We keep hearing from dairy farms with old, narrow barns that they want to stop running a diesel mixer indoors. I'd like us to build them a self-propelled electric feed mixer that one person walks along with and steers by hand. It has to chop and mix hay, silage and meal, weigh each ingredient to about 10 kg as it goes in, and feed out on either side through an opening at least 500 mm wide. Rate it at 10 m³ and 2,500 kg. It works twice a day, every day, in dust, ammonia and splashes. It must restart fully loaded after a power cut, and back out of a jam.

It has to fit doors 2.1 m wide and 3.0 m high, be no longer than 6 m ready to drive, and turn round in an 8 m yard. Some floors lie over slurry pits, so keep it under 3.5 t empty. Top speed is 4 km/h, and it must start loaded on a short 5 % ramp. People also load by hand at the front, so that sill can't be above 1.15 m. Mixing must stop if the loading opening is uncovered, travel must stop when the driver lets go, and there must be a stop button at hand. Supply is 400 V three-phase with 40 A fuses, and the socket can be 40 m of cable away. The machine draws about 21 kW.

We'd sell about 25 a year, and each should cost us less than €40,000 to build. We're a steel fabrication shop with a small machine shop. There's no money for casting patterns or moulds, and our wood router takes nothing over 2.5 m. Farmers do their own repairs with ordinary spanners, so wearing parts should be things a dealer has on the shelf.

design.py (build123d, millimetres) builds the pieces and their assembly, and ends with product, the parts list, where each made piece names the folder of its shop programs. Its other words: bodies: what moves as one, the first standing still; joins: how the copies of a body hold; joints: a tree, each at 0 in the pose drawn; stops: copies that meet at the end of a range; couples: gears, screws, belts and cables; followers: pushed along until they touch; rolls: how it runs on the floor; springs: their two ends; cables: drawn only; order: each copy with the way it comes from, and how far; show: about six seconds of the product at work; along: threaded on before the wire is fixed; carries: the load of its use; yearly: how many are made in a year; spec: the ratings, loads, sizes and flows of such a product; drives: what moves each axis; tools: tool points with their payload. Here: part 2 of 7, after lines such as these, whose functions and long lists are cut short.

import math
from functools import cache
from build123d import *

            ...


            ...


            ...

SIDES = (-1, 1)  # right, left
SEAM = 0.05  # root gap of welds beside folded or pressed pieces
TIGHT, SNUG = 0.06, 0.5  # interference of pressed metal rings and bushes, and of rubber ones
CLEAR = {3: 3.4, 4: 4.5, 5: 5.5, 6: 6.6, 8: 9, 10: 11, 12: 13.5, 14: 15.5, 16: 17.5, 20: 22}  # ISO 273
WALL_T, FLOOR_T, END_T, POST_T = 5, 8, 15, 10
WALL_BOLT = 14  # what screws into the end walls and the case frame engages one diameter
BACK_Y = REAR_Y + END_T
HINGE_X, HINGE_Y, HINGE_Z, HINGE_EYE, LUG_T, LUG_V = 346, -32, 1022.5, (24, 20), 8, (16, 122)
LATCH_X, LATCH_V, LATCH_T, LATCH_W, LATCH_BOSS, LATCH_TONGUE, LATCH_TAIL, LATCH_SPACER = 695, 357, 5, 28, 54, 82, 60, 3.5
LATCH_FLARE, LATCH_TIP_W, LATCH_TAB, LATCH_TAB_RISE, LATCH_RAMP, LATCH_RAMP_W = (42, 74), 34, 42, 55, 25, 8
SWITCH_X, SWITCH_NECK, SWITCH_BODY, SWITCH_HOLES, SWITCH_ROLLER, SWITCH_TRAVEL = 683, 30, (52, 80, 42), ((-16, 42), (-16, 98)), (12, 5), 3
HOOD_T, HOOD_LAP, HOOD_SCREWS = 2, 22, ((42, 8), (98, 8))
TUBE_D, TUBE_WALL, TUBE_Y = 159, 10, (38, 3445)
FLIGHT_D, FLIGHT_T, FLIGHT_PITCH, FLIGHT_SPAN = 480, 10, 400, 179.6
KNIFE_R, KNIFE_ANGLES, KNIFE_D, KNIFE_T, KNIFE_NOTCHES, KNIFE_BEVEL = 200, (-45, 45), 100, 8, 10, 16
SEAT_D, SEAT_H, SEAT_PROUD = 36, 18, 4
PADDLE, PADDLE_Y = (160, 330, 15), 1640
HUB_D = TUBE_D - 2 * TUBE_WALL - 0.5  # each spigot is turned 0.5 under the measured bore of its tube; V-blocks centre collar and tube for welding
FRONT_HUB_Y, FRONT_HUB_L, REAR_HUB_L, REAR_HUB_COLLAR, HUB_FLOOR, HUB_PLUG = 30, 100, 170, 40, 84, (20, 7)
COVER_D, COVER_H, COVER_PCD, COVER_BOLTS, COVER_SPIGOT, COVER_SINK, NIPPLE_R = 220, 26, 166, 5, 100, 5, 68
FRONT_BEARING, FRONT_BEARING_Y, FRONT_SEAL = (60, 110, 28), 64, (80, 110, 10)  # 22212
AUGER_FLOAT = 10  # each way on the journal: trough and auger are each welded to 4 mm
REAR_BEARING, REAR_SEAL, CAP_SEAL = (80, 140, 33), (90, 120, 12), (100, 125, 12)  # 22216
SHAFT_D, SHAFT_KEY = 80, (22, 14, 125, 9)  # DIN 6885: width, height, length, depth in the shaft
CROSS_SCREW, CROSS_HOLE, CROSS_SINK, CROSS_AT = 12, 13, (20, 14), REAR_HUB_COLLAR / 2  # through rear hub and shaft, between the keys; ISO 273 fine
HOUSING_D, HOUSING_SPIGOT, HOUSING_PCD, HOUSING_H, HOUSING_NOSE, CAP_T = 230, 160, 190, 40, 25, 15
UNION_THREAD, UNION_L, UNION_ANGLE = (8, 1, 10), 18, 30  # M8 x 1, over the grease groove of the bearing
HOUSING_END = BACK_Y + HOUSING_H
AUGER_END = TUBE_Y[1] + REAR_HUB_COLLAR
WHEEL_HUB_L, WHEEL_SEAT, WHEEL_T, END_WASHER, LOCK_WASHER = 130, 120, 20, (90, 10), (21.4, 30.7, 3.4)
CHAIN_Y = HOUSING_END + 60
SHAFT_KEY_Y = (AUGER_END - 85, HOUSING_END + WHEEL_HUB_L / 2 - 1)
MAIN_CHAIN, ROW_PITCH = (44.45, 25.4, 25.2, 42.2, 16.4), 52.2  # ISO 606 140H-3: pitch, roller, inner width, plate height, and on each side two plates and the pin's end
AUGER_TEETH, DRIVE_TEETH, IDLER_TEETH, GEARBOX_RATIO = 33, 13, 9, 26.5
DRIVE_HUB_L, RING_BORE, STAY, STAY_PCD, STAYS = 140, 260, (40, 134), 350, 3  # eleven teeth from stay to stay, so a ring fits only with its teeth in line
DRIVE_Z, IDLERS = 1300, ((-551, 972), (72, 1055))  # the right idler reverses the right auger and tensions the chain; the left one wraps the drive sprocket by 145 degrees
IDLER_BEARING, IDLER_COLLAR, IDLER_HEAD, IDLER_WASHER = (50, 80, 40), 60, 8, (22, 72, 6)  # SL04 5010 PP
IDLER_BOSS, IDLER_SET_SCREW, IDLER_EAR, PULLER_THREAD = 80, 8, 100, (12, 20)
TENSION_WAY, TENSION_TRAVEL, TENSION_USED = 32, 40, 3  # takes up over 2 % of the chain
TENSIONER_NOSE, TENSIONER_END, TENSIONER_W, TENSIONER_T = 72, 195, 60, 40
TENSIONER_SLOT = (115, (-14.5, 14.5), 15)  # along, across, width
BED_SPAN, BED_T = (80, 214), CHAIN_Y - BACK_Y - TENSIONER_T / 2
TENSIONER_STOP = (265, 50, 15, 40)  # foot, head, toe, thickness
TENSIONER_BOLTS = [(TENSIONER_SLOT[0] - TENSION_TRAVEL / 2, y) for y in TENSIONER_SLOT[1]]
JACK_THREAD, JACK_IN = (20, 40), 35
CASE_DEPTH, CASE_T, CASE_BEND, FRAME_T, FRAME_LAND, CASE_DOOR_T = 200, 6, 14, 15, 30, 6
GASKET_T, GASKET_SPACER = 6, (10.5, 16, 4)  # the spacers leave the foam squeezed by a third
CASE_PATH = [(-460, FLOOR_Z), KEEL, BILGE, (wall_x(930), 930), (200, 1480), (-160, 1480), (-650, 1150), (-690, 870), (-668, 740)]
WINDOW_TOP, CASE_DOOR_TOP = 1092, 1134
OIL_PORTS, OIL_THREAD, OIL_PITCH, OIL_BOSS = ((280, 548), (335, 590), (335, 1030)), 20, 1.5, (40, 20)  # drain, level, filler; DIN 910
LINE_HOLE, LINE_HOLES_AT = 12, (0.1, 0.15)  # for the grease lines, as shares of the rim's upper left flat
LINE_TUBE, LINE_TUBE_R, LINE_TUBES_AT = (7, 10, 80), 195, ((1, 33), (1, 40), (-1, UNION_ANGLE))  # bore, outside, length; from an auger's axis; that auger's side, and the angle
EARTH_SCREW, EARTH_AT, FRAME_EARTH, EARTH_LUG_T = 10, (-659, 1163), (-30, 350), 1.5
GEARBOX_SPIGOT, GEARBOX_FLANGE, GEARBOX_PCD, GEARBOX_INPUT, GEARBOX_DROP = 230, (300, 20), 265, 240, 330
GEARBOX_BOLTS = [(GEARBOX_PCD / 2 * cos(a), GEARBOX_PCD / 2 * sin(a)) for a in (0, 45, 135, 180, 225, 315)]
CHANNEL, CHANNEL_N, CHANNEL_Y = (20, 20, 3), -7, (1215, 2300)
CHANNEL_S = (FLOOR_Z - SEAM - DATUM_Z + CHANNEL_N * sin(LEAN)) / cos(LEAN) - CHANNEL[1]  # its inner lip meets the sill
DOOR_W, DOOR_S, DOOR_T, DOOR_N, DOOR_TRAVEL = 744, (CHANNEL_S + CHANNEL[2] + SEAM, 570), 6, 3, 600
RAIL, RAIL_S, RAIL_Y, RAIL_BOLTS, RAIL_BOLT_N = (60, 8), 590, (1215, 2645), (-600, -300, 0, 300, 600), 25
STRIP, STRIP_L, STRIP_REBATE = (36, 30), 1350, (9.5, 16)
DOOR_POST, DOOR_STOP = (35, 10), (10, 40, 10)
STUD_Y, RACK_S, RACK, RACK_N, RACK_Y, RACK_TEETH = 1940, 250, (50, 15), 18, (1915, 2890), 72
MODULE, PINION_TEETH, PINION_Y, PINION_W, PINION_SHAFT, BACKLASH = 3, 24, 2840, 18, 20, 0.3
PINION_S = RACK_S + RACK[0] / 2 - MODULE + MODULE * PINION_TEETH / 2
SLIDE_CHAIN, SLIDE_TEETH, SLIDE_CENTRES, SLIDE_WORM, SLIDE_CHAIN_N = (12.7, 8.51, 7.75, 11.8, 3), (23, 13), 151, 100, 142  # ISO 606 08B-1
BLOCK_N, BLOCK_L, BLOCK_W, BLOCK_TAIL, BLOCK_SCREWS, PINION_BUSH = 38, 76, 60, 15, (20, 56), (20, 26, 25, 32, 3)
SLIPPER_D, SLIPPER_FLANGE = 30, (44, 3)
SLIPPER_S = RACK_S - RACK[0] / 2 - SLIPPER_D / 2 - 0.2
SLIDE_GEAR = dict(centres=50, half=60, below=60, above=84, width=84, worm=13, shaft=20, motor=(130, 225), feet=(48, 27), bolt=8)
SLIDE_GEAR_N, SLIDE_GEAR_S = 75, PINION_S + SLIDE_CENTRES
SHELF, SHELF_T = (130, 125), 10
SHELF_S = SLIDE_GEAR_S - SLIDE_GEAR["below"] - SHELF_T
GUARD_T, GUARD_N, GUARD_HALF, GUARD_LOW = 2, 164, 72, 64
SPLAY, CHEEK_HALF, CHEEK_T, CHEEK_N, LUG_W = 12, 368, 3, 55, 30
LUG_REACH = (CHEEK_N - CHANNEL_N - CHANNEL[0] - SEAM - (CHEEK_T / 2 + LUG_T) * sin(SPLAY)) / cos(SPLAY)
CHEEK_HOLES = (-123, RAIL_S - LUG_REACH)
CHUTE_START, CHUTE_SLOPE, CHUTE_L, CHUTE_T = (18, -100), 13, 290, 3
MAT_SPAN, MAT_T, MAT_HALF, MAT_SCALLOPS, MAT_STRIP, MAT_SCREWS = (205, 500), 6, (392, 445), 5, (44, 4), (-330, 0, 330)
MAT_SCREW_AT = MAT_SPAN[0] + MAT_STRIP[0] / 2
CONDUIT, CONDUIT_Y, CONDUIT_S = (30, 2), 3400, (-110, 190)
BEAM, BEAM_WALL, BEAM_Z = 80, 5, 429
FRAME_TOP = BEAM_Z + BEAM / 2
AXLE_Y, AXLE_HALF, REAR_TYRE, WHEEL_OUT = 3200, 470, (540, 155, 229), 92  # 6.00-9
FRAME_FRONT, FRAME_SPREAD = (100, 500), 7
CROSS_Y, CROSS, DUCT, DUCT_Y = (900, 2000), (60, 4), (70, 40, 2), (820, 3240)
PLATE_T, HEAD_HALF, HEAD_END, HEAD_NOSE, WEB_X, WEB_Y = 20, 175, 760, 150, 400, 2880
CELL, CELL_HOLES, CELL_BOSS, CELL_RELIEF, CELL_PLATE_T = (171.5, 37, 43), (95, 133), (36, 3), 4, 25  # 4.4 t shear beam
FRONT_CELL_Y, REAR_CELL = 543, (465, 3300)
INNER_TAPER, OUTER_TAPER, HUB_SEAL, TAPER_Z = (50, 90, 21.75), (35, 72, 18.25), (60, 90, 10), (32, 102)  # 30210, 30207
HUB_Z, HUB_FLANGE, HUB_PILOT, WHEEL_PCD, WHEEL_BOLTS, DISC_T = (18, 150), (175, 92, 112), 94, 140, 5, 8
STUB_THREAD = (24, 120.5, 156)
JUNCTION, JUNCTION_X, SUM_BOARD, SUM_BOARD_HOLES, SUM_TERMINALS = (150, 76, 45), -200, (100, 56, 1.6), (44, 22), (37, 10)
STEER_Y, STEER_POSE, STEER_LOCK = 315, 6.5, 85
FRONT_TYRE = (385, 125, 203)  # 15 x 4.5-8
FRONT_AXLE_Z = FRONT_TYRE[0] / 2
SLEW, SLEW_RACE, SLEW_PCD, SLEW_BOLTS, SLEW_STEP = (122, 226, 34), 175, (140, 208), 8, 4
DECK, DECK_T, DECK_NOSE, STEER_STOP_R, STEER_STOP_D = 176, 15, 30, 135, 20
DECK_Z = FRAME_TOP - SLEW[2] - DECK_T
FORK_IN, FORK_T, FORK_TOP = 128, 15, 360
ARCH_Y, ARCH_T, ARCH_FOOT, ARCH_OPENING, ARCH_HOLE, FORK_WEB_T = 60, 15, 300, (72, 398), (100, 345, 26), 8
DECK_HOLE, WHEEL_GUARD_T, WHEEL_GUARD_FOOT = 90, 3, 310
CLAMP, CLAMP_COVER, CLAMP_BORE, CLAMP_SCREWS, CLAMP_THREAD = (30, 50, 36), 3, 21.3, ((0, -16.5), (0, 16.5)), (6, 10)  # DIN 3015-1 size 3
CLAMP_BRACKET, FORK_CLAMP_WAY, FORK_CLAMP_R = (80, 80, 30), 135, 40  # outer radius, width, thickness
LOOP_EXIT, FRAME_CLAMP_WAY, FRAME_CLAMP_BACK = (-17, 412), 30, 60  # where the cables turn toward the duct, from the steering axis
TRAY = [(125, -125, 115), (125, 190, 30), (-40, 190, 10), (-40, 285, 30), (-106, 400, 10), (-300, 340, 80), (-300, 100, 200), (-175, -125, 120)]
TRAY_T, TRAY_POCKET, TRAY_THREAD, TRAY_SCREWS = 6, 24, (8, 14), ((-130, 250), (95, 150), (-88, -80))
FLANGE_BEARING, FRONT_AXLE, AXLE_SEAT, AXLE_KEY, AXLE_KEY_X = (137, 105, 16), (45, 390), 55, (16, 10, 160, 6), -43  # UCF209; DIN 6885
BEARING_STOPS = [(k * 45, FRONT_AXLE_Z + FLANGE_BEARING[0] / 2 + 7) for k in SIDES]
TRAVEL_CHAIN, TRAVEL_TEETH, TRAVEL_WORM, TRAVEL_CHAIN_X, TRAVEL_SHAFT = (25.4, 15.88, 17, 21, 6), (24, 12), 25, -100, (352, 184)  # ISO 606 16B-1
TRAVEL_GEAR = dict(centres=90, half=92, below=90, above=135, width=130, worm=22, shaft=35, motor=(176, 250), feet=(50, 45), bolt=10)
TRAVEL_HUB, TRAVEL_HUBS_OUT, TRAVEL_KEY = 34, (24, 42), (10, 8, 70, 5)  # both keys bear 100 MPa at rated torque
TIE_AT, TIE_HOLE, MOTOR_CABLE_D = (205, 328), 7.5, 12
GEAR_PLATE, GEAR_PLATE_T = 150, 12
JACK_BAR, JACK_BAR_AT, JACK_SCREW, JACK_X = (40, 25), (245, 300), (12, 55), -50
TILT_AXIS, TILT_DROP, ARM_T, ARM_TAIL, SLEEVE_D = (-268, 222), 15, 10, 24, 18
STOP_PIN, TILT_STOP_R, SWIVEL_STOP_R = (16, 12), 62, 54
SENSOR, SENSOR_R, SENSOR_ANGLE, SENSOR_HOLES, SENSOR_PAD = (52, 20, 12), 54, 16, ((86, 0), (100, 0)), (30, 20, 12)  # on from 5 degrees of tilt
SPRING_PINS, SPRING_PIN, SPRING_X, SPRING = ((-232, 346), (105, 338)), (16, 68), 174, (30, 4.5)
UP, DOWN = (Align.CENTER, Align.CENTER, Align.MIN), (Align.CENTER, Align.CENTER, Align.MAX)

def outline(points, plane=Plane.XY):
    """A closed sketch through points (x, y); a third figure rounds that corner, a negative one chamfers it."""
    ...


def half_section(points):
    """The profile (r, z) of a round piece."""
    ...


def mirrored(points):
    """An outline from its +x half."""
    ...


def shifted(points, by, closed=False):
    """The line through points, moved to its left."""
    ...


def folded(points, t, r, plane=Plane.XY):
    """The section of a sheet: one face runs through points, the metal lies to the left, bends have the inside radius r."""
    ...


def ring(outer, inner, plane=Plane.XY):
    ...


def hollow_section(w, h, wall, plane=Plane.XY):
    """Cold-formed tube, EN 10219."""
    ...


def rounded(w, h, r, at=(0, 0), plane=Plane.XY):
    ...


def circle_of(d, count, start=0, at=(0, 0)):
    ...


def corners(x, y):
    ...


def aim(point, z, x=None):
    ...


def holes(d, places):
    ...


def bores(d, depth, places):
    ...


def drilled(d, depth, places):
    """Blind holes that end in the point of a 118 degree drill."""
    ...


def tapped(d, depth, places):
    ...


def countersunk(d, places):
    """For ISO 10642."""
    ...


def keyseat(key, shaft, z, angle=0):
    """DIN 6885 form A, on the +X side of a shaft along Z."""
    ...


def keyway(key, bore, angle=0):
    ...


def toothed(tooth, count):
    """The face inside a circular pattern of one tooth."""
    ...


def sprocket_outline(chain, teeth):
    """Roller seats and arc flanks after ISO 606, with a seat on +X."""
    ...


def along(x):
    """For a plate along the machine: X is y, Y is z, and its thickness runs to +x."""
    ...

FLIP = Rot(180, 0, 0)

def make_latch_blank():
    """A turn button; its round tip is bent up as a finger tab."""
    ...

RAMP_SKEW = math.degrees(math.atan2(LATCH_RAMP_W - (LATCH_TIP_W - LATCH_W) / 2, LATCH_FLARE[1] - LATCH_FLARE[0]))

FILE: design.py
RAMP_FEET = {k: Pos(LATCH_FLARE[0] + 1, k * LATCH_W / 2) * Rot(0, 0, -k * RAMP_SKEW) for k in SIDES}  # X along the foot of a ramp
RAMP_SPAN, RAMP_OUT = (-5, 50), 2 * LATCH_RAMP_W


def make_latch():
    """Both edges of the tongue are ramped underneath, so that it draws in a flap that stands up to 4 mm proud."""
    with BuildPart() as part:
        add(make_latch_blank())
        for k, foot in RAMP_FEET.items():
            wedge = outline([(-k, -tan(LATCH_RAMP)), (k * RAMP_OUT, RAMP_OUT * tan(LATCH_RAMP)), (k * RAMP_OUT, -1)], Plane(foot * along(RAMP_SPAN[0])))
            extrude(wedge, RAMP_SPAN[1] - RAMP_SPAN[0], mode=Mode.SUBTRACT)
    return part.part


HOOD_HOLES = [aim((SWITCH_BODY[0] / 2, y, z), (1, 0, 0)) for y, z in HOOD_SCREWS]


def make_switch_hood():
    """Keeps spilt feed and pitchforks off the flap switch."""
    w, length, h = SWITCH_BODY
    top = h + HOOD_T
    with BuildPart() as part:
        extrude(folded([(-w / 2 - 0.5, top - HOOD_LAP), (-w / 2 - 0.5, top), (w / 2, top), (w / 2, 1)], HOOD_T, HOOD_T, Plane.XZ.offset(-SWITCH_NECK)), -length)
        bores(CLEAR[4], HOOD_T, [p * FLIP for p in HOOD_HOLES])
    return part.part


# ================================================================ augers
FLIGHT_RADII = (TUBE_D / 2 + SEAM, FLIGHT_D / 2)


def helicoid(hand, radii, span, low, high):
    """The solid between two screw surfaces, centred on +X."""
    rise = FLIGHT_PITCH * span / 360
    path = Wire([Edge.make_helix(FLIGHT_PITCH, rise, radii[1], lefthand=hand < 0)])
    section = Face(Wire.make_polygon([(radii[0], 0, low), (radii[1], 0, low), (radii[1], 0, high), (radii[0], 0, high)]))
    return Solid.sweep(section, path, is_frenet=True).rotate(Axis.Z, -hand * span / 2).translate((0, 0, -rise / 2))


def knife_places(hand):
    """On the middle surface of a flight, Z toward the feed."""
    slope = hand * FLIGHT_PITCH / (2 * math.pi * KNIFE_R)
    return [Rot(0, 0, a) * aim((KNIFE_R, 0, hand * FLIGHT_PITCH * a / 360), (0, -slope, 1), (1, 0, 0)) for a in KNIFE_ANGLES]


def flight(hand):
    with BuildPart() as part:
        add(helicoid(hand, FLIGHT_RADII, FLIGHT_SPAN, -FLIGHT_T / 2, FLIGHT_T / 2))
        with Locations(*knife_places(hand)):
            Cylinder(SEAT_D / 2 + SEAM, 3 * FLIGHT_T, mode=Mode.SUBTRACT)
    return part.part


def make_right_hand_flight(): return flight(1)
def make_left_hand_flight(): return flight(-1)


def make_auger_tube():
    with BuildPart() as part:
        extrude(ring(TUBE_D, TUBE_D - 2 * TUBE_WALL), TUBE_Y[1] - TUBE_Y[0])
    return part.part


def make_knife_seat():
    with BuildPart() as part:
        Cylinder(SEAT_D / 2, SEAT_H, align=DOWN)
        holes(12, [(0, 0)])
    return part.part


def make_knife_blank():
    with BuildPart() as part:
        Cylinder(KNIFE_D / 2, KNIFE_T, align=UP)
        holes(16, circle_of(KNIFE_D, KNIFE_NOTCHES))
        countersunk(12, [(0, 0, KNIFE_T)])
    return part.part


KNIFE_EDGE = [(KNIFE_D / 2, 0.5), (KNIFE_D / 2 - KNIFE_BEVEL, KNIFE_T)]


def make_knife():
    with BuildPart() as part:
        add(make_knife_blank())
        revolve(half_section([*KNIFE_EDGE, (KNIFE_D / 2 + 1, KNIFE_T), (KNIFE_D / 2 + 1, KNIFE_EDGE[0][1])]), Axis.Z, mode=Mode.SUBTRACT)
    return part.part


def make_paddle():
    w, length, t = PADDLE
    with BuildPart() as part:
        extrude(outline(mirrored([(length / 2, 0), (length / 2 - 20, w, 15)])), t / 2, both=True)
    return part.part


def make_front_hub():
    """Welded into the tube; carries the seal and the floating bearing. A sealing cap keeps the grease out of the tube."""
    collar, seat = TUBE_Y[0] - FRONT_HUB_Y, FRONT_BEARING_Y + FRONT_BEARING[2] - FRONT_HUB_Y
    bore = (FRONT_BEARING[1] - TIGHT) / 2
    with BuildPart() as part:
        revolve(half_section([(bore, 0, -1), (TUBE_D / 2, 0, -1), (TUBE_D / 2, collar), (HUB_D / 2, collar), (HUB_D / 2, FRONT_HUB_L, -2), (HUB_PLUG[0] / 2, FRONT_HUB_L),
                              (HUB_PLUG[0] / 2, HUB_FLOOR), (48, HUB_FLOOR), (48, seat), (bore, seat)]), Axis.Z)
    return part.part


def make_rear_hub():
    """The keys carry the torque; the cross screw carries the auger's thrust, either way."""
    with BuildPart() as part:
        revolve(half_section([(SHAFT_D / 2, 0, -1), (TUBE_D / 2, 0, -1), (TUBE_D / 2, REAR_HUB_COLLAR), (HUB_D / 2, REAR_HUB_COLLAR), (HUB_D / 2, REAR_HUB_L, -2), (SHAFT_D / 2, REAR_HUB_L)]), Axis.Z)
        for angle in (0, 180):
            keyway(SHAFT_KEY, SHAFT_D, angle)
        with Locations(HUB_CROSS * Pos(0, 0, TUBE_D / 2)):
            CounterBoreHole(CROSS_HOLE / 2, CROSS_SINK[0] / 2, CROSS_SINK[1], TUBE_D / 2)
        bores(CROSS_SCREW, TUBE_D / 2, [HUB_CROSS])
    return part.part


HUB_CROSS = aim((0, 0, CROSS_AT), (0, -1, 0))
JOURNAL_END = FRONT_BEARING_Y + FRONT_BEARING[2] + AUGER_FLOAT
GREASE_WAYS = [(6.8, 14, aim((0, -NIPPLE_R, COVER_H), (0, 0, 1))), (8.5, 95, aim((0, -COVER_D / 2, COVER_H / 2), (0, -1, 0))),
               (8.5, JOURNAL_END + COVER_H / 2, aim((0, -20, -JOURNAL_END), (0, 0, -1)))]


def make_journal_blank():
    journal, land = FRONT_BEARING[0] / 2 - 0.015, FRONT_SEAL[0] / 2
    spigot, shoulder = FRONT_HUB_Y - AUGER_FLOAT - 1, FRONT_BEARING_Y - AUGER_FLOAT
    with BuildPart() as part:
        revolve(half_section([(0, COVER_H), (COVER_D / 2, COVER_H, -4), (COVER_D / 2, 0, -0.5), (COVER_SPIGOT / 2, 0), (COVER_SPIGOT / 2, -spigot, -1), (land, -spigot),
                              (land, -shoulder, -2), (journal, -shoulder), (journal, -JOURNAL_END, -2), (0, -JOURNAL_END)]), Axis.Z)
    return part.part


def make_journal_cover():
    """The round cover on the front wall, in one piece with the journal that the auger turns on."""
    with BuildPart() as part:
        add(make_journal_blank())
        with Locations((0, 0, COVER_H)), Locations(*circle_of(COVER_PCD, COVER_BOLTS, 90)):
            CounterBoreHole(CLEAR[WALL_BOLT] / 2, 18, COVER_SINK)
        for d, depth, place in GREASE_WAYS:
            drilled(d, depth, [place])
        bores(8, 10, [GREASE_WAYS[0][2]])
        bores(10, 14, [GREASE_WAYS[1][2]])
    return part.part


SHAFT_Y = (AUGER_END - 160, HOUSING_END + WHEEL_HUB_L - 1)
SHAFT_CROSS = Pos(0, 0, AUGER_END) * FLIP * HUB_CROSS
END_THREAD = (20, 36)


def make_drive_shaft():
    r, collar, bearing = SHAFT_D / 2, REAR_SEAL[0] / 2, HOUSING_END - REAR_BEARING[2]
    with BuildPart() as part:
        revolve(half_section([(0, SHAFT_Y[0]), (r - 0.02, SHAFT_Y[0], -2), (r - 0.02, AUGER_END), (collar, AUGER_END, -1.5), (collar, bearing, -0.5),
                              (r + 0.015, bearing), (r + 0.015, HOUSING_END - 1), (r - 0.02, HOUSING_END + 1), (r - 0.02, SHAFT_Y[1], -2), (0, SHAFT_Y[1])]), Axis.Z)
        for y in SHAFT_KEY_Y:
            for angle in (0, 180):
                keyseat(SHAFT_KEY, SHAFT_D, y, angle)
        holes(CROSS_HOLE, [SHAFT_CROSS])
        tapped(*END_THREAD, [(0, 0, SHAFT_Y[1])])
    return part.part


HOUSING_UNION = Rot(0, 0, -UNION_ANGLE) * aim((HOUSING_D / 2, 0, HOUSING_H - REAR_BEARING[2] / 2), (1, 0, 0))
UNION_CORE, UNION_WAY = UNION_THREAD[0] - UNION_THREAD[1], (HOUSING_D - REAR_BEARING[1]) / 2 + 1


def make_bearing_housing():
    seat = HOUSING_H - REAR_BEARING[2]
    with BuildPart() as part:
        revolve(half_section([(50, -HOUSING_NOSE), (HOUSING_SPIGOT / 2, -HOUSING_NOSE, -2), (HOUSING_SPIGOT / 2, 0), (HOUSING_D / 2, 0, -1), (HOUSING_D / 2, HOUSING_H, -1),
                              (REAR_BEARING[1] / 2, HOUSING_H, -1), (REAR_BEARING[1] / 2, seat), (REAR_SEAL[1] / 2, seat, -1), (REAR_SEAL[1] / 2, 4 - HOUSING_NOSE), (50, 4 - HOUSING_NOSE)]), Axis.Z)
        holes(CLEAR[WALL_BOLT], circle_of(HOUSING_PCD, 6))
        bores(UNION_CORE, UNION_WAY, [HOUSING_UNION])
        bores(UNION_THREAD[0], UNION_THREAD[2], [HOUSING_UNION])
    return part.part


def make_bearing_cap():
    """Clamps the outer ring; its seal keeps the grease in the bearing."""
    with BuildPart() as part:
        revolve(half_section([(CAP_SEAL[1] / 2, 0, -0.5), (HOUSING_D / 2, 0, -1), (HOUSING_D / 2, CAP_T, -1), (CAP_SEAL[1] / 2, CAP_T, -1)]), Axis.Z)
        holes(CLEAR[WALL_BOLT], circle_of(HOUSING_PCD, 6))
    return part.part


# ================================================================ chain drive
def make_sprocket_hub():
    shoulder, land = CHAIN_Y + WHEEL_T / 2 - HOUSING_END, CAP_SEAL[0] / 2
    with BuildPart() as part:
        revolve(half_section([(SHAFT_D / 2, 0, -1), (land, 0, -1.5), (land, CAP_T + 5), (WHEEL_SEAT / 2 - 0.2, CAP_T + 5, -1), (WHEEL_SEAT / 2 - 0.2, shoulder), (65, shoulder),
                              (65, WHEEL_HUB_L, -1), (SHAFT_D / 2, WHEEL_HUB_L, -1)]), Axis.Z)
        for angle in (0, 180):
            keyway(SHAFT_KEY, SHAFT_D, angle)
    return part.part


def make_drive_hub():
    r, seat, half = SHAFT_D / 2, WHEEL_SEAT / 2 - 0.2, DRIVE_HUB_L / 2
    with BuildPart() as part:
        revolve(half_section([(r, -half, -1), (seat, -half, -1), (seat, half, -1), (r, half, -1)]), Axis.Z)
        for angle in (0, 180):
            keyway(SHAFT_KEY, SHAFT_D, angle)
    return part.part


IDLER_SEAT = IDLER_BEARING[1] - TIGHT
STAY_HOLES = circle_of(STAY_PCD, STAYS, 30)


def plate_wheel(teeth, bore, windows=0, stays=()):
    with BuildPart() as part:
        extrude(sprocket_outline(MAIN_CHAIN, teeth), WHEEL_T / 2, both=True)
        holes(bore, [(0, 0)])
        if windows:
            holes(80, circle_of(280, windows))
        if stays:
            holes(STAY[0] + 0.4, stays)
    return part.part


def make_auger_sprocket(): return plate_wheel(AUGER_TEETH, WHEEL_SEAT, 6, STAY_HOLES)
def make_auger_ring(): return plate_wheel(AUGER_TEETH, RING_BORE, stays=STAY_HOLES)
def make_drive_sprocket(): return plate_wheel(DRIVE_TEETH, WHEEL_SEAT)
def make_idler_sprocket(): return plate_wheel(IDLER_TEETH, IDLER_SEAT)


def make_ring_stay():
    """Through an auger's sprocket; it carries the rings for the chain's front and rear rows."""
    with BuildPart() as part:
        Cylinder(STAY[0] / 2, STAY[1])
    return part.part


def make_end_washer():
    with BuildPart() as part:
        extrude(ring(END_WASHER[0], CLEAR[20]), END_WASHER[1])
    return part.part


JACK = aim((TENSIONER_END, 0, TENSIONER_T / 2), (1, 0, 0))
BED_THREAD = (WALL_BOLT, 20)


def make_tensioner_plate():
    """Slides on its bed, with an idler on each face. The threaded rod in its end takes the chain's pull; the two bolts hold it down."""
    x, rows, width = TENSIONER_SLOT
    with BuildPart() as part:
        with BuildSketch():
            Circle(TENSIONER_NOSE / 2)
            add(outline([(0, -TENSIONER_NOSE / 2), (TENSIONER_NOSE, -TENSIONER_W / 2), (TENSIONER_END, -TENSIONER_W / 2),
                         (TENSIONER_END, TENSIONER_W / 2), (TENSIONER_NOSE, TENSIONER_W / 2), (0, TENSIONER_NOSE / 2)]))
        extrude(amount=TENSIONER_T)
        holes(IDLER_BEARING[0], [(0, 0)])
        with BuildSketch():
            with Locations(*[(x, y) for y in rows]):
                SlotCenterToCenter(TENSION_TRAVEL, width)
        extrude(amount=TENSIONER_T, mode=Mode.SUBTRACT)
        tapped(*JACK_THREAD, [JACK])
    return part.part


def make_tensioner_bed():
    """Stands on the rear wall between the chain's strands."""
    with BuildPart() as part:
        with Locations((sum(BED_SPAN) / 2, 0, 0)):
            Box(BED_SPAN[1] - BED_SPAN[0], TENSIONER_W, BED_T, align=UP)
        tapped(*BED_THREAD, [(x, y, BED_T) for x, y in TENSIONER_BOLTS])
    return part.part


def make_tensioner_stop():
    """The rod passes its head, with a nut on each side; its long foot leads the chain's pull into the rear wall."""
    (foot, head, toe, t), top = TENSIONER_STOP, BED_T + TENSIONER_T
    with BuildPart() as part:
        extrude(outline([(0, 0), (foot, 0), (foot, toe), (head, BED_T - 5, 6), (head, top, 4), (0, top, 4)]), t / 2, both=True)
        holes(CLEAR[JACK_THREAD[0]], [aim((0, BED_T + TENSIONER_T / 2, 0), (1, 0, 0))])
    return part.part


IDLER_STACK = 2 * ROW_PITCH + IDLER_BEARING[2]
IDLER_FOOT = CHAIN_Y - BACK_Y - IDLER_STACK / 2
IDLER_JOURNAL = IDLER_BEARING[0] - 0.02
BOSS_SCREW = aim((0, 0, IDLER_FOOT / 2), (-1, 0, 0))


def make_idler_pin():
    """Its bolt clamps both bearings, the spacers and the tensioner plate against its head."""
    r, collar, end = IDLER_JOURNAL / 2, IDLER_COLLAR / 2, IDLER_STACK - 2
    with BuildPart() as part:
        revolve(half_section([(0, -IDLER_HEAD), (collar, -IDLER_HEAD, -1), (collar, 0, -0.5), (r, 0), (r, end, -1), (0, end)]), Axis.Z)
        tapped(*END_THREAD, [(0, 0, end)])
    return part.part


def make_idler_axle():
    """Lies in the boss on the rear wall and in the ear of the case frame; a set screw in the boss holds it."""
    r, collar, shoulder, end = IDLER_JOURNAL / 2, IDLER_COLLAR / 2, IDLER_FOOT + IDLER_STACK, CASE_DEPTH + FRAME_T
    with BuildPart() as part:
        revolve(half_section([(0, 2), (r, 2, -2), (r, shoulder), (collar, shoulder, -1), (collar, end, -1), (0, end)]), Axis.Z)
        tapped(*PULLER_THREAD, [(0, 0, end)])
    return part.part


def make_idler_boss():
    """Lined up by the axle, and welded to the rear wall."""
    r, collar, outer, step = IDLER_BEARING[0] / 2 + 0.05, IDLER_COLLAR / 2, IDLER_BOSS / 2, IDLER_FOOT - 2
    with BuildPart() as part:
        revolve(half_section([(r, 0, -0.5), (outer, 0, -0.5), (outer, step, -1), (collar, step), (collar, IDLER_FOOT), (r, IDLER_FOOT, -1)]), Axis.Z)
        bores(IDLER_SET_SCREW, outer, [BOSS_SCREW * Pos(0, 0, outer)])
    return part.part


def make_idler_spacer():
    r, collar, length = IDLER_BEARING[0] / 2 + 0.1, IDLER_COLLAR / 2, ROW_PITCH - IDLER_BEARING[2]
    with BuildPart() as part:
        revolve(half_section([(r, 0, -0.5), (collar, 0, -0.5), (collar, length, -0.5), (r, length, -0.5)]), Axis.Z)
    return part.part


def make_line_tube():
    """Keeps a grease line on the rear wall where the chain passes over it."""
    with BuildPart() as part:
        extrude(ring(LINE_TUBE[1], LINE_TUBE[0]), LINE_TUBE[2])
    return part.part


def between(a, b, share):
    return tuple(u + (v - u) * share for u, v in zip(a, b))


LINE_HOLES = [aim((*between(*CASE_PATH[3:5], share), CASE_DEPTH - HOUSING_UNION.position.Z), (CASE_PATH[4][1] - CASE_PATH[3][1], CASE_PATH[3][0] - CASE_PATH[4][0], 0)) for share in LINE_HOLES_AT]


def case_rim(first, last, lines=()):
    """The wall of the oil bath, from the middle of one flat to the middle of another."""
    loop = CASE_PATH * 2
    gap = [SEAM / 2 / math.dist(loop[i], loop[i + 1]) for i in (first, last)]
    path = [between(loop[first], loop[first + 1], 0.5 + gap[0]), *loop[first + 1:last + 1], between(loop[last], loop[last + 1], 0.5 - gap[1])]
    with BuildPart() as part:
        extrude(folded(path, CASE_T, CASE_BEND), CASE_DEPTH)
        if lines:
            bores(LINE_HOLE, CASE_T + 1, lines)
    return part.part


def make_left_case_rim(): return case_rim(0, 4, LINE_HOLES)
def make_right_case_rim(): return case_rim(4, 9)


def case_outline(out, top=None, r=20):
    with BuildSketch() as sketch:
        add(outline([(*p, r) for p in shifted(CASE_PATH, -out, True)]))
        if top:
            with Locations((0, top)):
                Rectangle(2000, 1000, align=(Align.CENTER, Align.MIN), mode=Mode.SUBTRACT)
            fillet(sketch.vertices().group_by(Axis.Y)[-1], r)
    return sketch.sketch


CASE_SCREW_PATH = shifted(CASE_PATH, -FRAME_LAND / 2, True)
CASE_SCREWS = [*[between(*CASE_SCREW_PATH[:2], i / 4) for i in range(5)], *CASE_SCREW_PATH[2:4], *CASE_SCREW_PATH[7:], between(CASE_SCREW_PATH[8], CASE_SCREW_PATH[0], 0.5),
               *[(x, (WINDOW_TOP + CASE_DOOR_TOP) / 2) for x in (-655, -440, -220, 220, 470)]]


def make_case_frame():
    """Carries the gearbox above the window, and in an ear the axle of the left idler."""
    with BuildPart() as part:
        extrude(case_outline(FRAME_LAND), FRAME_T)
        extrude(case_outline(-CASE_T, WINDOW_TOP, CASE_BEND), FRAME_T, mode=Mode.SUBTRACT)
        with BuildSketch():
            SlotCenterPoint((IDLERS[1][0], WINDOW_TOP), IDLERS[1], IDLER_EAR)
        extrude(amount=FRAME_T)
        holes(IDLER_COLLAR + 0.3, IDLERS[1:])
        holes(GEARBOX_SPIGOT + 0.4, [(0, DRIVE_Z)])
        holes(WALL_BOLT, [(x, DRIVE_Z + z) for x, z in GEARBOX_BOLTS])
        holes(10, CASE_SCREWS)
        holes(EARTH_SCREW, [EARTH_AT])
    return part.part


def make_case_gasket():
    """Closed-cell NBR foam, drawn at its free thickness; its holes grip the spacers."""
    with BuildPart() as part:
        extrude(case_outline(FRAME_LAND, CASE_DOOR_TOP), GASKET_T)
        extrude(case_outline(-CASE_T, WINDOW_TOP, CASE_BEND), GASKET_T, mode=Mode.SUBTRACT)
        holes(GASKET_SPACER[1] - SNUG, CASE_SCREWS)
    return part.part


def make_case_door():
    with BuildPart() as part:
        extrude(case_outline(FRAME_LAND, CASE_DOOR_TOP), CASE_DOOR_T)
        holes(CLEAR[10], CASE_SCREWS)
        holes(CLEAR[OIL_THREAD], OIL_PORTS)
    return part.part


def make_oil_boss():
    with BuildPart() as part:
        Cylinder(OIL_BOSS[0] / 2, OIL_BOSS[1], align=UP)
        holes(OIL_THREAD, [(0, 0)])
    return part.part


# ================================================================ slides and chutes
def make_slide_door():
    with BuildPart() as part:
        extrude(rounded(DOOR_W, DOOR_S[1] - DOOR_S[0], 4, (0, sum(DOOR_S) / 2)), DOOR_T)
    return part.part


STUD_COLLAR = RACK_N - DOOR_N - DOOR_T
STUD_THREAD = (12, STUD_COLLAR + RACK[1] - 1, STUD_COLLAR + RACK[1] + 18)


def make_door_stud():
    d, start, end = STUD_THREAD
    with BuildPart() as part:
        revolve(half_section([(0, 0), (15, 0), (15, STUD_COLLAR, -0.5), (d / 2, STUD_COLLAR), (d / 2, end, -1.2), (0, end)]), Axis.Z)
    return part.part


def make_door_channel():
    w, h, t = CHANNEL
    with BuildPart() as part:
        extrude(outline(mirrored([(w / 2, 0), (w / 2, h), (w / 2 - t, h), (w / 2 - t, t)])), (CHANNEL_Y[1] - CHANNEL_Y[0]) / 2, both=True)
    return part.part


def make_door_rail():
    with BuildPart() as part:
        Box(RAIL_Y[1] - RAIL_Y[0], *RAIL, align=(Align.CENTER, Align.MIN, Align.MIN))
        holes(CLEAR[8], [(x, RAIL_BOLT_N) for x in RAIL_BOLTS])
    return part.part


def make_guide_strip():
    """The door's top edge slides in its rebate."""
    with BuildPart() as part:
        Box(STRIP_L, *STRIP, align=(Align.CENTER, Align.MIN, Align.MAX))
        with Locations((0, 0, -STRIP[1])):
            Box(STRIP_L, *STRIP_REBATE, align=(Align.CENTER, Align.MIN, Align.MIN), mode=Mode.SUBTRACT)
        holes(CLEAR[8], [(x, RAIL_BOLT_N) for x in RAIL_BOLTS])
    return part.part


POST_FOOT = CHANNEL_S + CHANNEL[1]


def make_door_post():
    with BuildPart() as part:
        Box(DOOR_POST[1], RAIL_S - POST_FOOT, DOOR_POST[0], align=(Align.CENTER, Align.MIN, Align.MIN))
    return part.part


def make_door_stop():
    with BuildPart() as part:
        Box(*DOOR_STOP, align=(Align.CENTER, Align.MIN, Align.MIN))
    return part.part


TOOTH = math.pi * MODULE
RACK_GAPS = [PINION_Y - STUD_Y + (4 - i) * TOOTH for i in range(RACK_TEETH)]


def make_rack():
    top, (start, end) = RACK[0] / 2, (y - STUD_Y for y in RACK_Y)
    gap = mirrored([(TOOTH / 4 + MODULE * tan(20), top), (TOOTH / 4 - 1.25 * MODULE * tan(20), top - 2.25 * MODULE)])
    with BuildPart() as part:
        extrude(outline([(start, top), (start, -top), (end, -top), (end, top), *[(at + x, y) for at in RACK_GAPS for x, y in gap]], Plane.XY.offset(-RACK[1] / 2)), RACK[1])
        holes(12.2, [(0, 0)])
    return part.part


def gear_outline(teeth):
    """Involute teeth, 20 degrees, the first on +X."""
    r = MODULE * teeth / 2
    base, root, tip = r * cos(20), r - 1.25 * MODULE, r + MODULE

    def involute(radius):
        a = math.acos(base / radius)
        return math.degrees(math.tan(a) - a)

    half = math.degrees((TOOTH - 2 * BACKLASH) / 4 / r) + involute(r)
    flank = [(radius, half - involute(radius)) for radius in (base + (tip - base) * (i / 4) ** 1.5 for i in range(5))]

    def spot(radius, angle):
        return Vector(radius, 0).rotate(Axis.Z, angle)

    with BuildSketch() as sketch:
        with BuildLine(mode=Mode.PRIVATE) as tooth:
            Line(spot(root, -half), spot(base, -half))
            Spline(*[spot(radius, -a) for radius, a in flank])
            ThreePointArc(spot(tip, -flank[-1][1]), spot(tip, 0), spot(tip, flank[-1][1]))
            Spline(*[spot(radius, a) for radius, a in flank[::-1]])
            Line(spot(base, half), spot(root, half))
            ThreePointArc(spot(root, half), spot(root, 180 / teeth), spot(root, 360 / teeth - half))
        add(toothed(tooth, teeth))
    return sketch.sketch


PINION_N = BLOCK_N - PINION_BUSH[4] - 0.3 - PINION_W
SLIDE_KEY, SLIDE_KEY_N, SLIDE_HUB = (6, 6, 22, 3.5), 132, 24.6  # DIN 6885
PINION_L, PINION_JOURNAL = SLIDE_CHAIN_N + 6 - PINION_N, PINION_SHAFT - 0.05


def make_pinion_blank(allowance=0):
    tip, r = MODULE * (PINION_TEETH / 2 + 1), PINION_JOURNAL / 2 + allowance
    with BuildPart() as part:
        revolve(half_section([(0, 0), (tip, 0), (tip, PINION_W), (r, PINION_W), (r, PINION_L, -1), (0, PINION_L)]), Axis.Z)
    return part.part


def make_pinion():
    with BuildPart() as part:
        add(make_pinion_blank())
        extrude(ring(100, 30), PINION_W, mode=Mode.SUBTRACT)
        extrude(gear_outline(PINION_TEETH), PINION_W)
        keyseat(SLIDE_KEY, PINION_SHAFT, SLIDE_KEY_N - PINION_N)
    return part.part

BLOCK_TOP, BLOCK_STEP, BLOCK_END = SHELF_S - PINION_S, -35, SLIPPER_S - PINION_S - 22
BLOCK_NIPPLE = aim((0, BLOCK_STEP, BLOCK_L / 2), (0, -1, 0))


def make_pinion_block():
    with BuildPart() as part:
        extrude(outline([(BLOCK_TOP, 0), (BLOCK_TOP, BLOCK_L), (BLOCK_STEP, BLOCK_L), (BLOCK_STEP, BLOCK_TAIL), (BLOCK_END, BLOCK_TAIL), (BLOCK_END, 0)], Plane.YZ), BLOCK_W / 2, both=True)
        holes(PINION_BUSH[1], [(0, 0)])
        holes(CLEAR[10], [(0, SLIPPER_S - PINION_S)])
        tapped(10, 22, [aim((0, BLOCK_TOP, z), (0, 1, 0)) for z in BLOCK_SCREWS])
        bores(8, -BLOCK_STEP, [BLOCK_NIPPLE])
    return part.part


SLIPPER_L = BLOCK_N - RACK_N + 1 + SLIPPER_FLANGE[1]


def make_slipper_blank():
    d, t = SLIPPER_FLANGE
    with BuildPart() as part:
        revolve(half_section([(0, 0), (d / 2, 0), (d / 2, t, -0.5), (SLIPPER_D / 2, t), (SLIPPER_D / 2, SLIPPER_L, -1), (0, SLIPPER_L)]), Axis.Z)
    return part.part


def make_rack_slipper():
    """Holds the rack up against the pinion; its flange keeps it from sliding off toward the wall."""
    with BuildPart() as part:
        add(make_slipper_blank())
        holes(10, [(0, 0)])
    return part.part


def make_drive_shelf():
    with BuildPart() as part:
        extrude(outline(mirrored([(SHELF[0] / 2, SEAM), (SHELF[0] / 2, SHELF[1], 8)])), SHELF_T)
        countersunk(10, [(0, BLOCK_N + z, SHELF_T) for z in BLOCK_SCREWS])
        holes(CLEAR[8], [(x, SLIDE_GEAR_N + n) for x, n in corners(*SLIDE_GEAR["feet"])])
    return part.part


GUARD_TOP = SLIDE_CENTRES + SLIDE_GEAR["above"] + GUARD_T


def make_chain_guard():
    with BuildPart() as part:
        extrude(folded([(GUARD_TOP, SLIDE_GEAR_N + 10), (GUARD_TOP, GUARD_N), (-GUARD_LOW, GUARD_N)], GUARD_T, 3, Plane.YZ), GUARD_HALF, both=True)
        fillet(part.edges().filter_by(Axis.Z).group_by(Axis.Y)[0], GUARD_HALF - 6)
        holes(CLEAR[8], [aim((k * SLIDE_GEAR["feet"][0], GUARD_TOP, SLIDE_GEAR_N + SLIDE_GEAR["feet"][1]), (0, 1, 0)) for k in SIDES])
    return part.part


def make_cheek_lug():
    with BuildPart() as part:
        extrude(outline(mirrored([(LUG_W / 2, -LUG_REACH), (LUG_W / 2, LUG_W / 2, LUG_W / 2 - 1)])), LUG_T / 2, both=True)
        holes(CLEAR[8], [(0, 0)])
    return part.part


def make_chute_cheek():
    """The notch lets the rack and the door's stud pass."""
    top = CHEEK_HOLES[1]
    with BuildPart() as part:
        extrude(outline([(-26, -138, 5), (258, -205, 10), (266, -155, 10), (125, 140, 700), (52, top - 45, 20), (56, top + 22, 16), (-14, top + 22, 8), (-26, top - 15, 10)]), CHEEK_T / 2, both=True)
        extrude(rounded(140, 96, 45, (-20, RACK_S - 4)), CHEEK_T, both=True, mode=Mode.SUBTRACT)
        holes(CLEAR[8], [(0, s) for s in CHEEK_HOLES] + [(38, top + 2)])
    return part.part


def chute_half(at):
    return CHEEK_HALF - CHEEK_T / 2 / cos(SPLAY) - 4 * SEAM + (CHUTE_START[0] + at * cos(CHUTE_SLOPE) - CHEEK_N) * tan(SPLAY)


def make_chute_floor():
    with BuildPart() as part:
        extrude(outline(mirrored([(chute_half(at), at) for at in (0, CHUTE_L)])), -CHUTE_T)
        holes(CLEAR[6], [(x, MAT_SCREW_AT) for x in MAT_SCREWS])
    return part.part


def make_chute_mat():
    (start, end), (root, tip) = MAT_SPAN, MAT_HALF
    step, depth = 2 * tip / MAT_SCALLOPS, 28
    radius = ((step / 2 - 6) ** 2 + depth ** 2) / (2 * depth)
    with BuildPart() as part:
        extrude(outline(mirrored([(root, start), (tip, end)])), MAT_T)
        holes(2 * radius, [(step * (i + 0.5) - tip, end + radius - depth) for i in range(MAT_SCALLOPS)])
        holes(CLEAR[6], [(x, MAT_SCREW_AT) for x in MAT_SCREWS])
    return part.part


def make_mat_strip():
    with BuildPart() as part:
        extrude(rounded(2 * MAT_HALF[0], MAT_STRIP[0], 3), MAT_STRIP[1])
        holes(CLEAR[6], [(x, 0) for x in MAT_SCREWS])
    return part.part


def make_conduit():
    with BuildPart() as part:
        extrude(hollow_section(CONDUIT[0], CONDUIT[0], CONDUIT[1]), CONDUIT_S[1] - CONDUIT_S[0])
    return part.part


# ================================================================ frame and rear wheels
FRAME_RAIL_L = (AXLE_Y - BEAM / 2 - FRAME_FRONT[1]) / cos(FRAME_SPREAD) - SEAM


def rail_inside(y):
    return FRAME_FRONT[0] + (y - FRAME_FRONT[1]) * tan(FRAME_SPREAD) - BEAM / 2 / cos(FRAME_SPREAD) - SEAM


def make_frame_rail():
    with BuildPart() as part:
        extrude(hollow_section(BEAM, BEAM, BEAM_WALL), FRAME_RAIL_L + BEAM)
        split(bisect_by=Plane((0, 0, FRAME_RAIL_L), z_dir=(sin(FRAME_SPREAD), 0, -cos(FRAME_SPREAD))))
    return part.part


def cross_member(y):
    with BuildPart() as part:
        extrude(hollow_section(CROSS[0], CROSS[0], CROSS[1]), rail_inside(y) + BEAM, both=True)
        for k in SIDES:
            split(bisect_by=Plane((0, 0, k * rail_inside(y)), z_dir=(sin(FRAME_SPREAD), 0, -k * cos(FRAME_SPREAD))))
    return part.part


def make_front_cross_member(): return cross_member(CROSS_Y[0])
def make_middle_cross_member(): return cross_member(CROSS_Y[1])


def make_axle_beam():
    with BuildPart() as part:
        extrude(hollow_section(BEAM, BEAM, BEAM_WALL), AXLE_HALF, both=True)
    return part.part


JUNCTION_SCREWS = [(k * (JUNCTION[0] / 2 - 14), 0) for k in SIDES]


def make_rear_cross_beam():
    with BuildPart() as part:
        add(make_axle_beam())
        bores(5, 2 * BEAM_WALL, [aim((BEAM / 2, 0, JUNCTION_X + x), (1, 0, 0)) for x, _ in JUNCTION_SCREWS])
    return part.part


def make_cable_duct():
    with BuildPart() as part:
        extrude(hollow_section(*DUCT), DUCT_Y[1] - DUCT_Y[0])
    return part.part


HEAD_CLAMP = Pos(*LOOP_EXIT, CELL_PLATE_T) * Rot(0, 0, FRAME_CLAMP_WAY) * Pos(-FRAME_CLAMP_BACK, 0)
HEAD_HOLE = SLEW_RACE - 10


def make_head_plate():
    with BuildPart() as part:
        extrude(outline(mirrored([(HEAD_NOSE, -HEAD_NOSE, HEAD_NOSE - 10), (HEAD_HALF, HEAD_END - STEER_Y, 20)])), CELL_PLATE_T)
        holes(HEAD_HOLE, [(0, 0)])
        holes(CLEAR[8], circle_of(SLEW_PCD[1], SLEW_BOLTS, 22.5))
        holes(50, [(0, FRONT_CELL_Y - STEER_Y)])
        holes(20, [(0, FRONT_CELL_Y - STEER_Y + d) for d in CELL_HOLES])
        tapped(*CLAMP_THREAD, [HEAD_CLAMP * Pos(*p) for p in CLAMP_SCREWS])
        tapped(*TRAY_THREAD, [(x, y, CELL_PLATE_T) for x, y in TRAY_SCREWS])
    return part.part


def make_cable_tray():
    """The steering loop slides on it, above the slewing bolts and clear of the head plate's edges."""
    with BuildPart() as part:
        extrude(outline(TRAY), TRAY_T)
        holes(HEAD_HOLE, [(0, 0)])
        holes(TRAY_POCKET, circle_of(SLEW_PCD[1], SLEW_BOLTS, 22.5))
        holes(CLEAR[TRAY_THREAD[0]], TRAY_SCREWS)
    return part.part


def make_steering_stop():
    with BuildPart() as part:
        Cylinder(STEER_STOP_D / 2, FRAME_TOP - DECK_Z - 2, align=DOWN)
    return part.part


def make_drop_plate():
    with BuildPart() as part:
        extrude(outline(mirrored([(65, REAR_TYRE[0] / 2 - 60, 30), (65, FRAME_TOP)])), PLATE_T)
        holes(HUB_SEAL[0] + 0.4, [(0, REAR_TYRE[0] / 2)])
        holes(EARTH_SCREW, [FRAME_EARTH])
    return part.part


def make_axle_web():
    under, face, low = BEAM_Z - BEAM / 2 - SEAM, AXLE_Y - BEAM / 2, (REAR_TYRE[0] - BEAM) / 2 + 10
    with BuildPart() as part:
        extrude(outline([(WEB_Y, under), (face, under, -12), (face, low), (face - 15, low), (WEB_Y, under - 15)]), POST_T / 2, both=True)
    return part.part


def make_cell_pad():
    with BuildPart() as part:
        extrude(rounded(90, 60, 5, (sum(CELL_HOLES) / 2 + 3, 0)), CELL_PLATE_T)
        holes(20, [(x, 0) for x in CELL_HOLES])
    return part.part


def make_stub_axle():
    (inner, outer), (d, start, end) = TAPER_Z, STUB_THREAD
    big, small, land = INNER_TAPER[0] / 2, OUTER_TAPER[0] / 2 - 0.01, HUB_SEAL[0] / 2
    with BuildPart() as part:
        revolve(half_section([(0, -PLATE_T - 10), (land, -PLATE_T - 10), (land, inner, -1.5), (big, inner), (big, inner + 26), (small, outer - 4),
                              (small, outer + OUTER_TAPER[2] - 4, -1), (d / 2, outer + OUTER_TAPER[2] - 4), (d / 2, end, -2), (0, end)]), Axis.Z)
    return part.part


def make_wheel_hub():
    (start, end), (flange, back, face) = HUB_Z, HUB_FLANGE
    inner, big, small = TAPER_Z[0] + INNER_TAPER[2], (INNER_TAPER[1] - TIGHT) / 2, (OUTER_TAPER[1] - TIGHT) / 2
    with BuildPart() as part:
        revolve(half_section([(big, start, -1), (56, start, -1), (56, back), (flange / 2, back, -1), (flange / 2, face, -1), (HUB_PILOT / 2, face),
                              (HUB_PILOT / 2, end, -2), (small, end, -1), (small, TAPER_Z[1]), (32, TAPER_Z[1]), (32, inner + 10),
                              (40, inner + 10), (40, inner), (big, inner)]), Axis.Z)
        bores(16, face - back, [(x, y, face) for x, y in circle_of(WHEEL_PCD, WHEEL_BOLTS)])
    return part.part


def make_summing_board():
    with BuildPart() as part:
        Box(*SUM_BOARD, align=UP)
        holes(3.2, corners(*SUM_BOARD_HOLES))
    return part.part


# ================================================================ fork
FORK_BACK = ((130, FORK_TOP), (TRAVEL_SHAFT[0] + 80, 345))


def fork_top(y):
    return between(*FORK_BACK, (y - FORK_BACK[0][0]) / (FORK_BACK[1][0] - FORK_BACK[0][0]))[1]


def make_fork_plate():
    y, z = TRAVEL_SHAFT
    front = SPRING_PINS[0][0] + SPRING_PIN[0] / 2
    with BuildPart() as part:
        extrude(outline([(*FORK_BACK[1], 8), (FORK_BACK[1][0], 280, 20), (y + 30, 262, 40), (y - 45, 258, 55), (y - 88, z - 5, 55), (y - 72, 128, 10), (210, 118, 60), (168, 98, 60), (70, 100, 200),
                         (-70, 112, 200), (-312, 212, 20), (-250, 270, 80), (front, 318, 40), (front, FORK_TOP, 4), (*FORK_BACK[0], 200)]), FORK_T)
        holes(70, [(0, FRONT_AXLE_Z)])
        holes(14, [(a, FRONT_AXLE_Z + b) for a, b in corners(FLANGE_BEARING[1] / 2, FLANGE_BEARING[1] / 2)])
        holes(12.2, [TILT_AXIS, (250, 145)])
        holes(SPRING_PIN[0] + 0.2, [SPRING_PINS[1]])
        holes(8, BEARING_STOPS)
        holes(TIE_HOLE, [TIE_AT])
    return part.part


ARCH_SHOULDER = [(FORK_IN, FORK_TOP), (DECK / 2 - 2, DECK_Z)]


def make_fork_arch():
    with BuildPart() as part:
        extrude(outline(mirrored([(*ARCH_OPENING, 15), (ARCH_OPENING[0], ARCH_FOOT, 8), (FORK_IN, ARCH_FOOT), *ARCH_SHOULDER])), ARCH_T)
        holes(ARCH_HOLE[2], [(k * ARCH_HOLE[0], ARCH_HOLE[1]) for k in SIDES])
    return part.part


def make_fork_web():
    with BuildPart() as part:
        Box(math.dist(*ARCH_SHOULDER) - 12, 2 * ARCH_Y, FORK_WEB_T, align=DOWN)
    return part.part


def make_wheel_guard():
    """Between the arches; the cables lie on it, out of the tyre's reach."""
    x, z = ARCH_OPENING
    with BuildPart() as part:
        extrude(folded(mirrored([(-x, WHEEL_GUARD_FOOT), (-x, z)]), WHEEL_GUARD_T, 15, Plane.XZ), ARCH_Y - SEAM, both=True)
    return part.part


BRACKET_CLAMP = Pos(FORK_CLAMP_R, 0, CLAMP_BRACKET[2])
RING_SCREWS = circle_of(SLEW_PCD[0], SLEW_BOLTS, -180 / SLEW_BOLTS)  # the first two pass through the bracket


def make_clamp_bracket():
    """Lies on the slewing bearing's inner ring and turns in the head plate's hole; it carries the fork's cable clamp."""
    r, w, t = CLAMP_BRACKET
    with BuildPart() as part:
        with BuildSketch():
            with Locations((FORK_CLAMP_R - CLAMP[0] / 2, 0)):
                RectangleRounded(r, w, 10, align=(Align.MIN, Align.CENTER))
            Circle(r, mode=Mode.INTERSECT)
        extrude(amount=t)
        holes(CLEAR[8], RING_SCREWS[:2])
        tapped(*CLAMP_THREAD, [BRACKET_CLAMP * Pos(*p) for p in CLAMP_SCREWS])
    return part.part


def make_sensor_pad():
    with BuildPart() as part:
        with Locations(between(*SENSOR_HOLES, 0.5)):
            Box(*SENSOR_PAD, align=UP)
        holes(4, SENSOR_HOLES)
    return part.part


def make_fork_deck():
    """Its nose meets the steering stops."""
    with BuildPart() as part:
        extrude(rounded(DECK, DECK, 30), DECK_T)
        extrude(rounded(DECK_NOSE, STEER_STOP_R, 5, (0, STEER_STOP_R / 2 + 12)), DECK_T)
        holes(DECK_HOLE, [(0, 0)])
        holes(8, circle_of(SLEW_PCD[0], SLEW_BOLTS, 22.5))
    return part.part


def make_gearbox_plate():
    """Its slots set the chain's tension; the motor's cable dips through the notch."""
    with BuildPart() as part:
        Box(2 * FORK_IN, GEAR_PLATE, GEAR_PLATE_T, align=UP)
        with BuildSketch():
            with Locations(*corners(*TRAVEL_GEAR["feet"][::-1])):
                SlotOverall(CLEAR[10] + 10, CLEAR[10] + 1, rotation=90)
            with Locations((-FORK_IN, -GEAR_PLATE / 2)):
                RectangleRounded(36, 60, 8)
        extrude(amount=GEAR_PLATE_T, mode=Mode.SUBTRACT)
    return part.part


def make_jack_bar():
    """Its screw pushes the gearbox back against the chain's pull."""
    with BuildPart() as part:
        Box(2 * FORK_IN, *JACK_BAR, align=UP)
        holes(JACK_SCREW[0], [(JACK_X, 0)])
    return part.part


BEARING_FACE = FORK_IN + FORK_T + 1
AXLE_JOURNAL = FRONT_AXLE[0] - 0.02


def make_axle_blank(allowance=0):
    r, seat, half = AXLE_JOURNAL / 2 + allowance, AXLE_SEAT / 2 - 0.02, FRONT_AXLE[1] / 2
    end = [(seat, BEARING_FACE, -1.5), (r, BEARING_FACE), (r, half, -1.5 - allowance), (0, half)]
    with BuildPart() as part:
        revolve(half_section([(p[0], -p[1], *p[2:]) for p in end[::-1]] + end), Axis.Z)
    return part.part


def make_front_axle():
    """Thicker between its bearings, where the wheel's load bends it with 90 MPa."""
    with BuildPart() as part:
        add(make_axle_blank())
        keyseat(AXLE_KEY, AXLE_SEAT, AXLE_KEY_X)
    return part.part


SPACER = (65, 4.5)
SPACER_L = (BEARING_FACE + TRAVEL_CHAIN_X - TRAVEL_HUBS_OUT[0], BEARING_FACE - FRONT_TYRE[1] / 2)


def axle_spacer(length):
    with BuildPart() as part:
        extrude(ring(SPACER[0], SPACER[0] - 2 * SPACER[1]), length)
    return part.part


def make_short_spacer(): return axle_spacer(SPACER_L[0])
def make_long_spacer(): return axle_spacer(SPACER_L[1])


def make_stop_pin():
    with BuildPart() as part:
        Cylinder(STOP_PIN[0] / 2, STOP_PIN[1], align=UP)
    return part.part


def make_spring_pin():
    r, length = SPRING_PIN[0] / 2, SPRING_PIN[1]
    with BuildPart() as part:
        revolve(half_section([(0, 0), (r, 0, -0.8), (r, length - 3), (r + 2, length - 3), (r + 2, length), (0, length)]), Axis.Z)
    return part.part
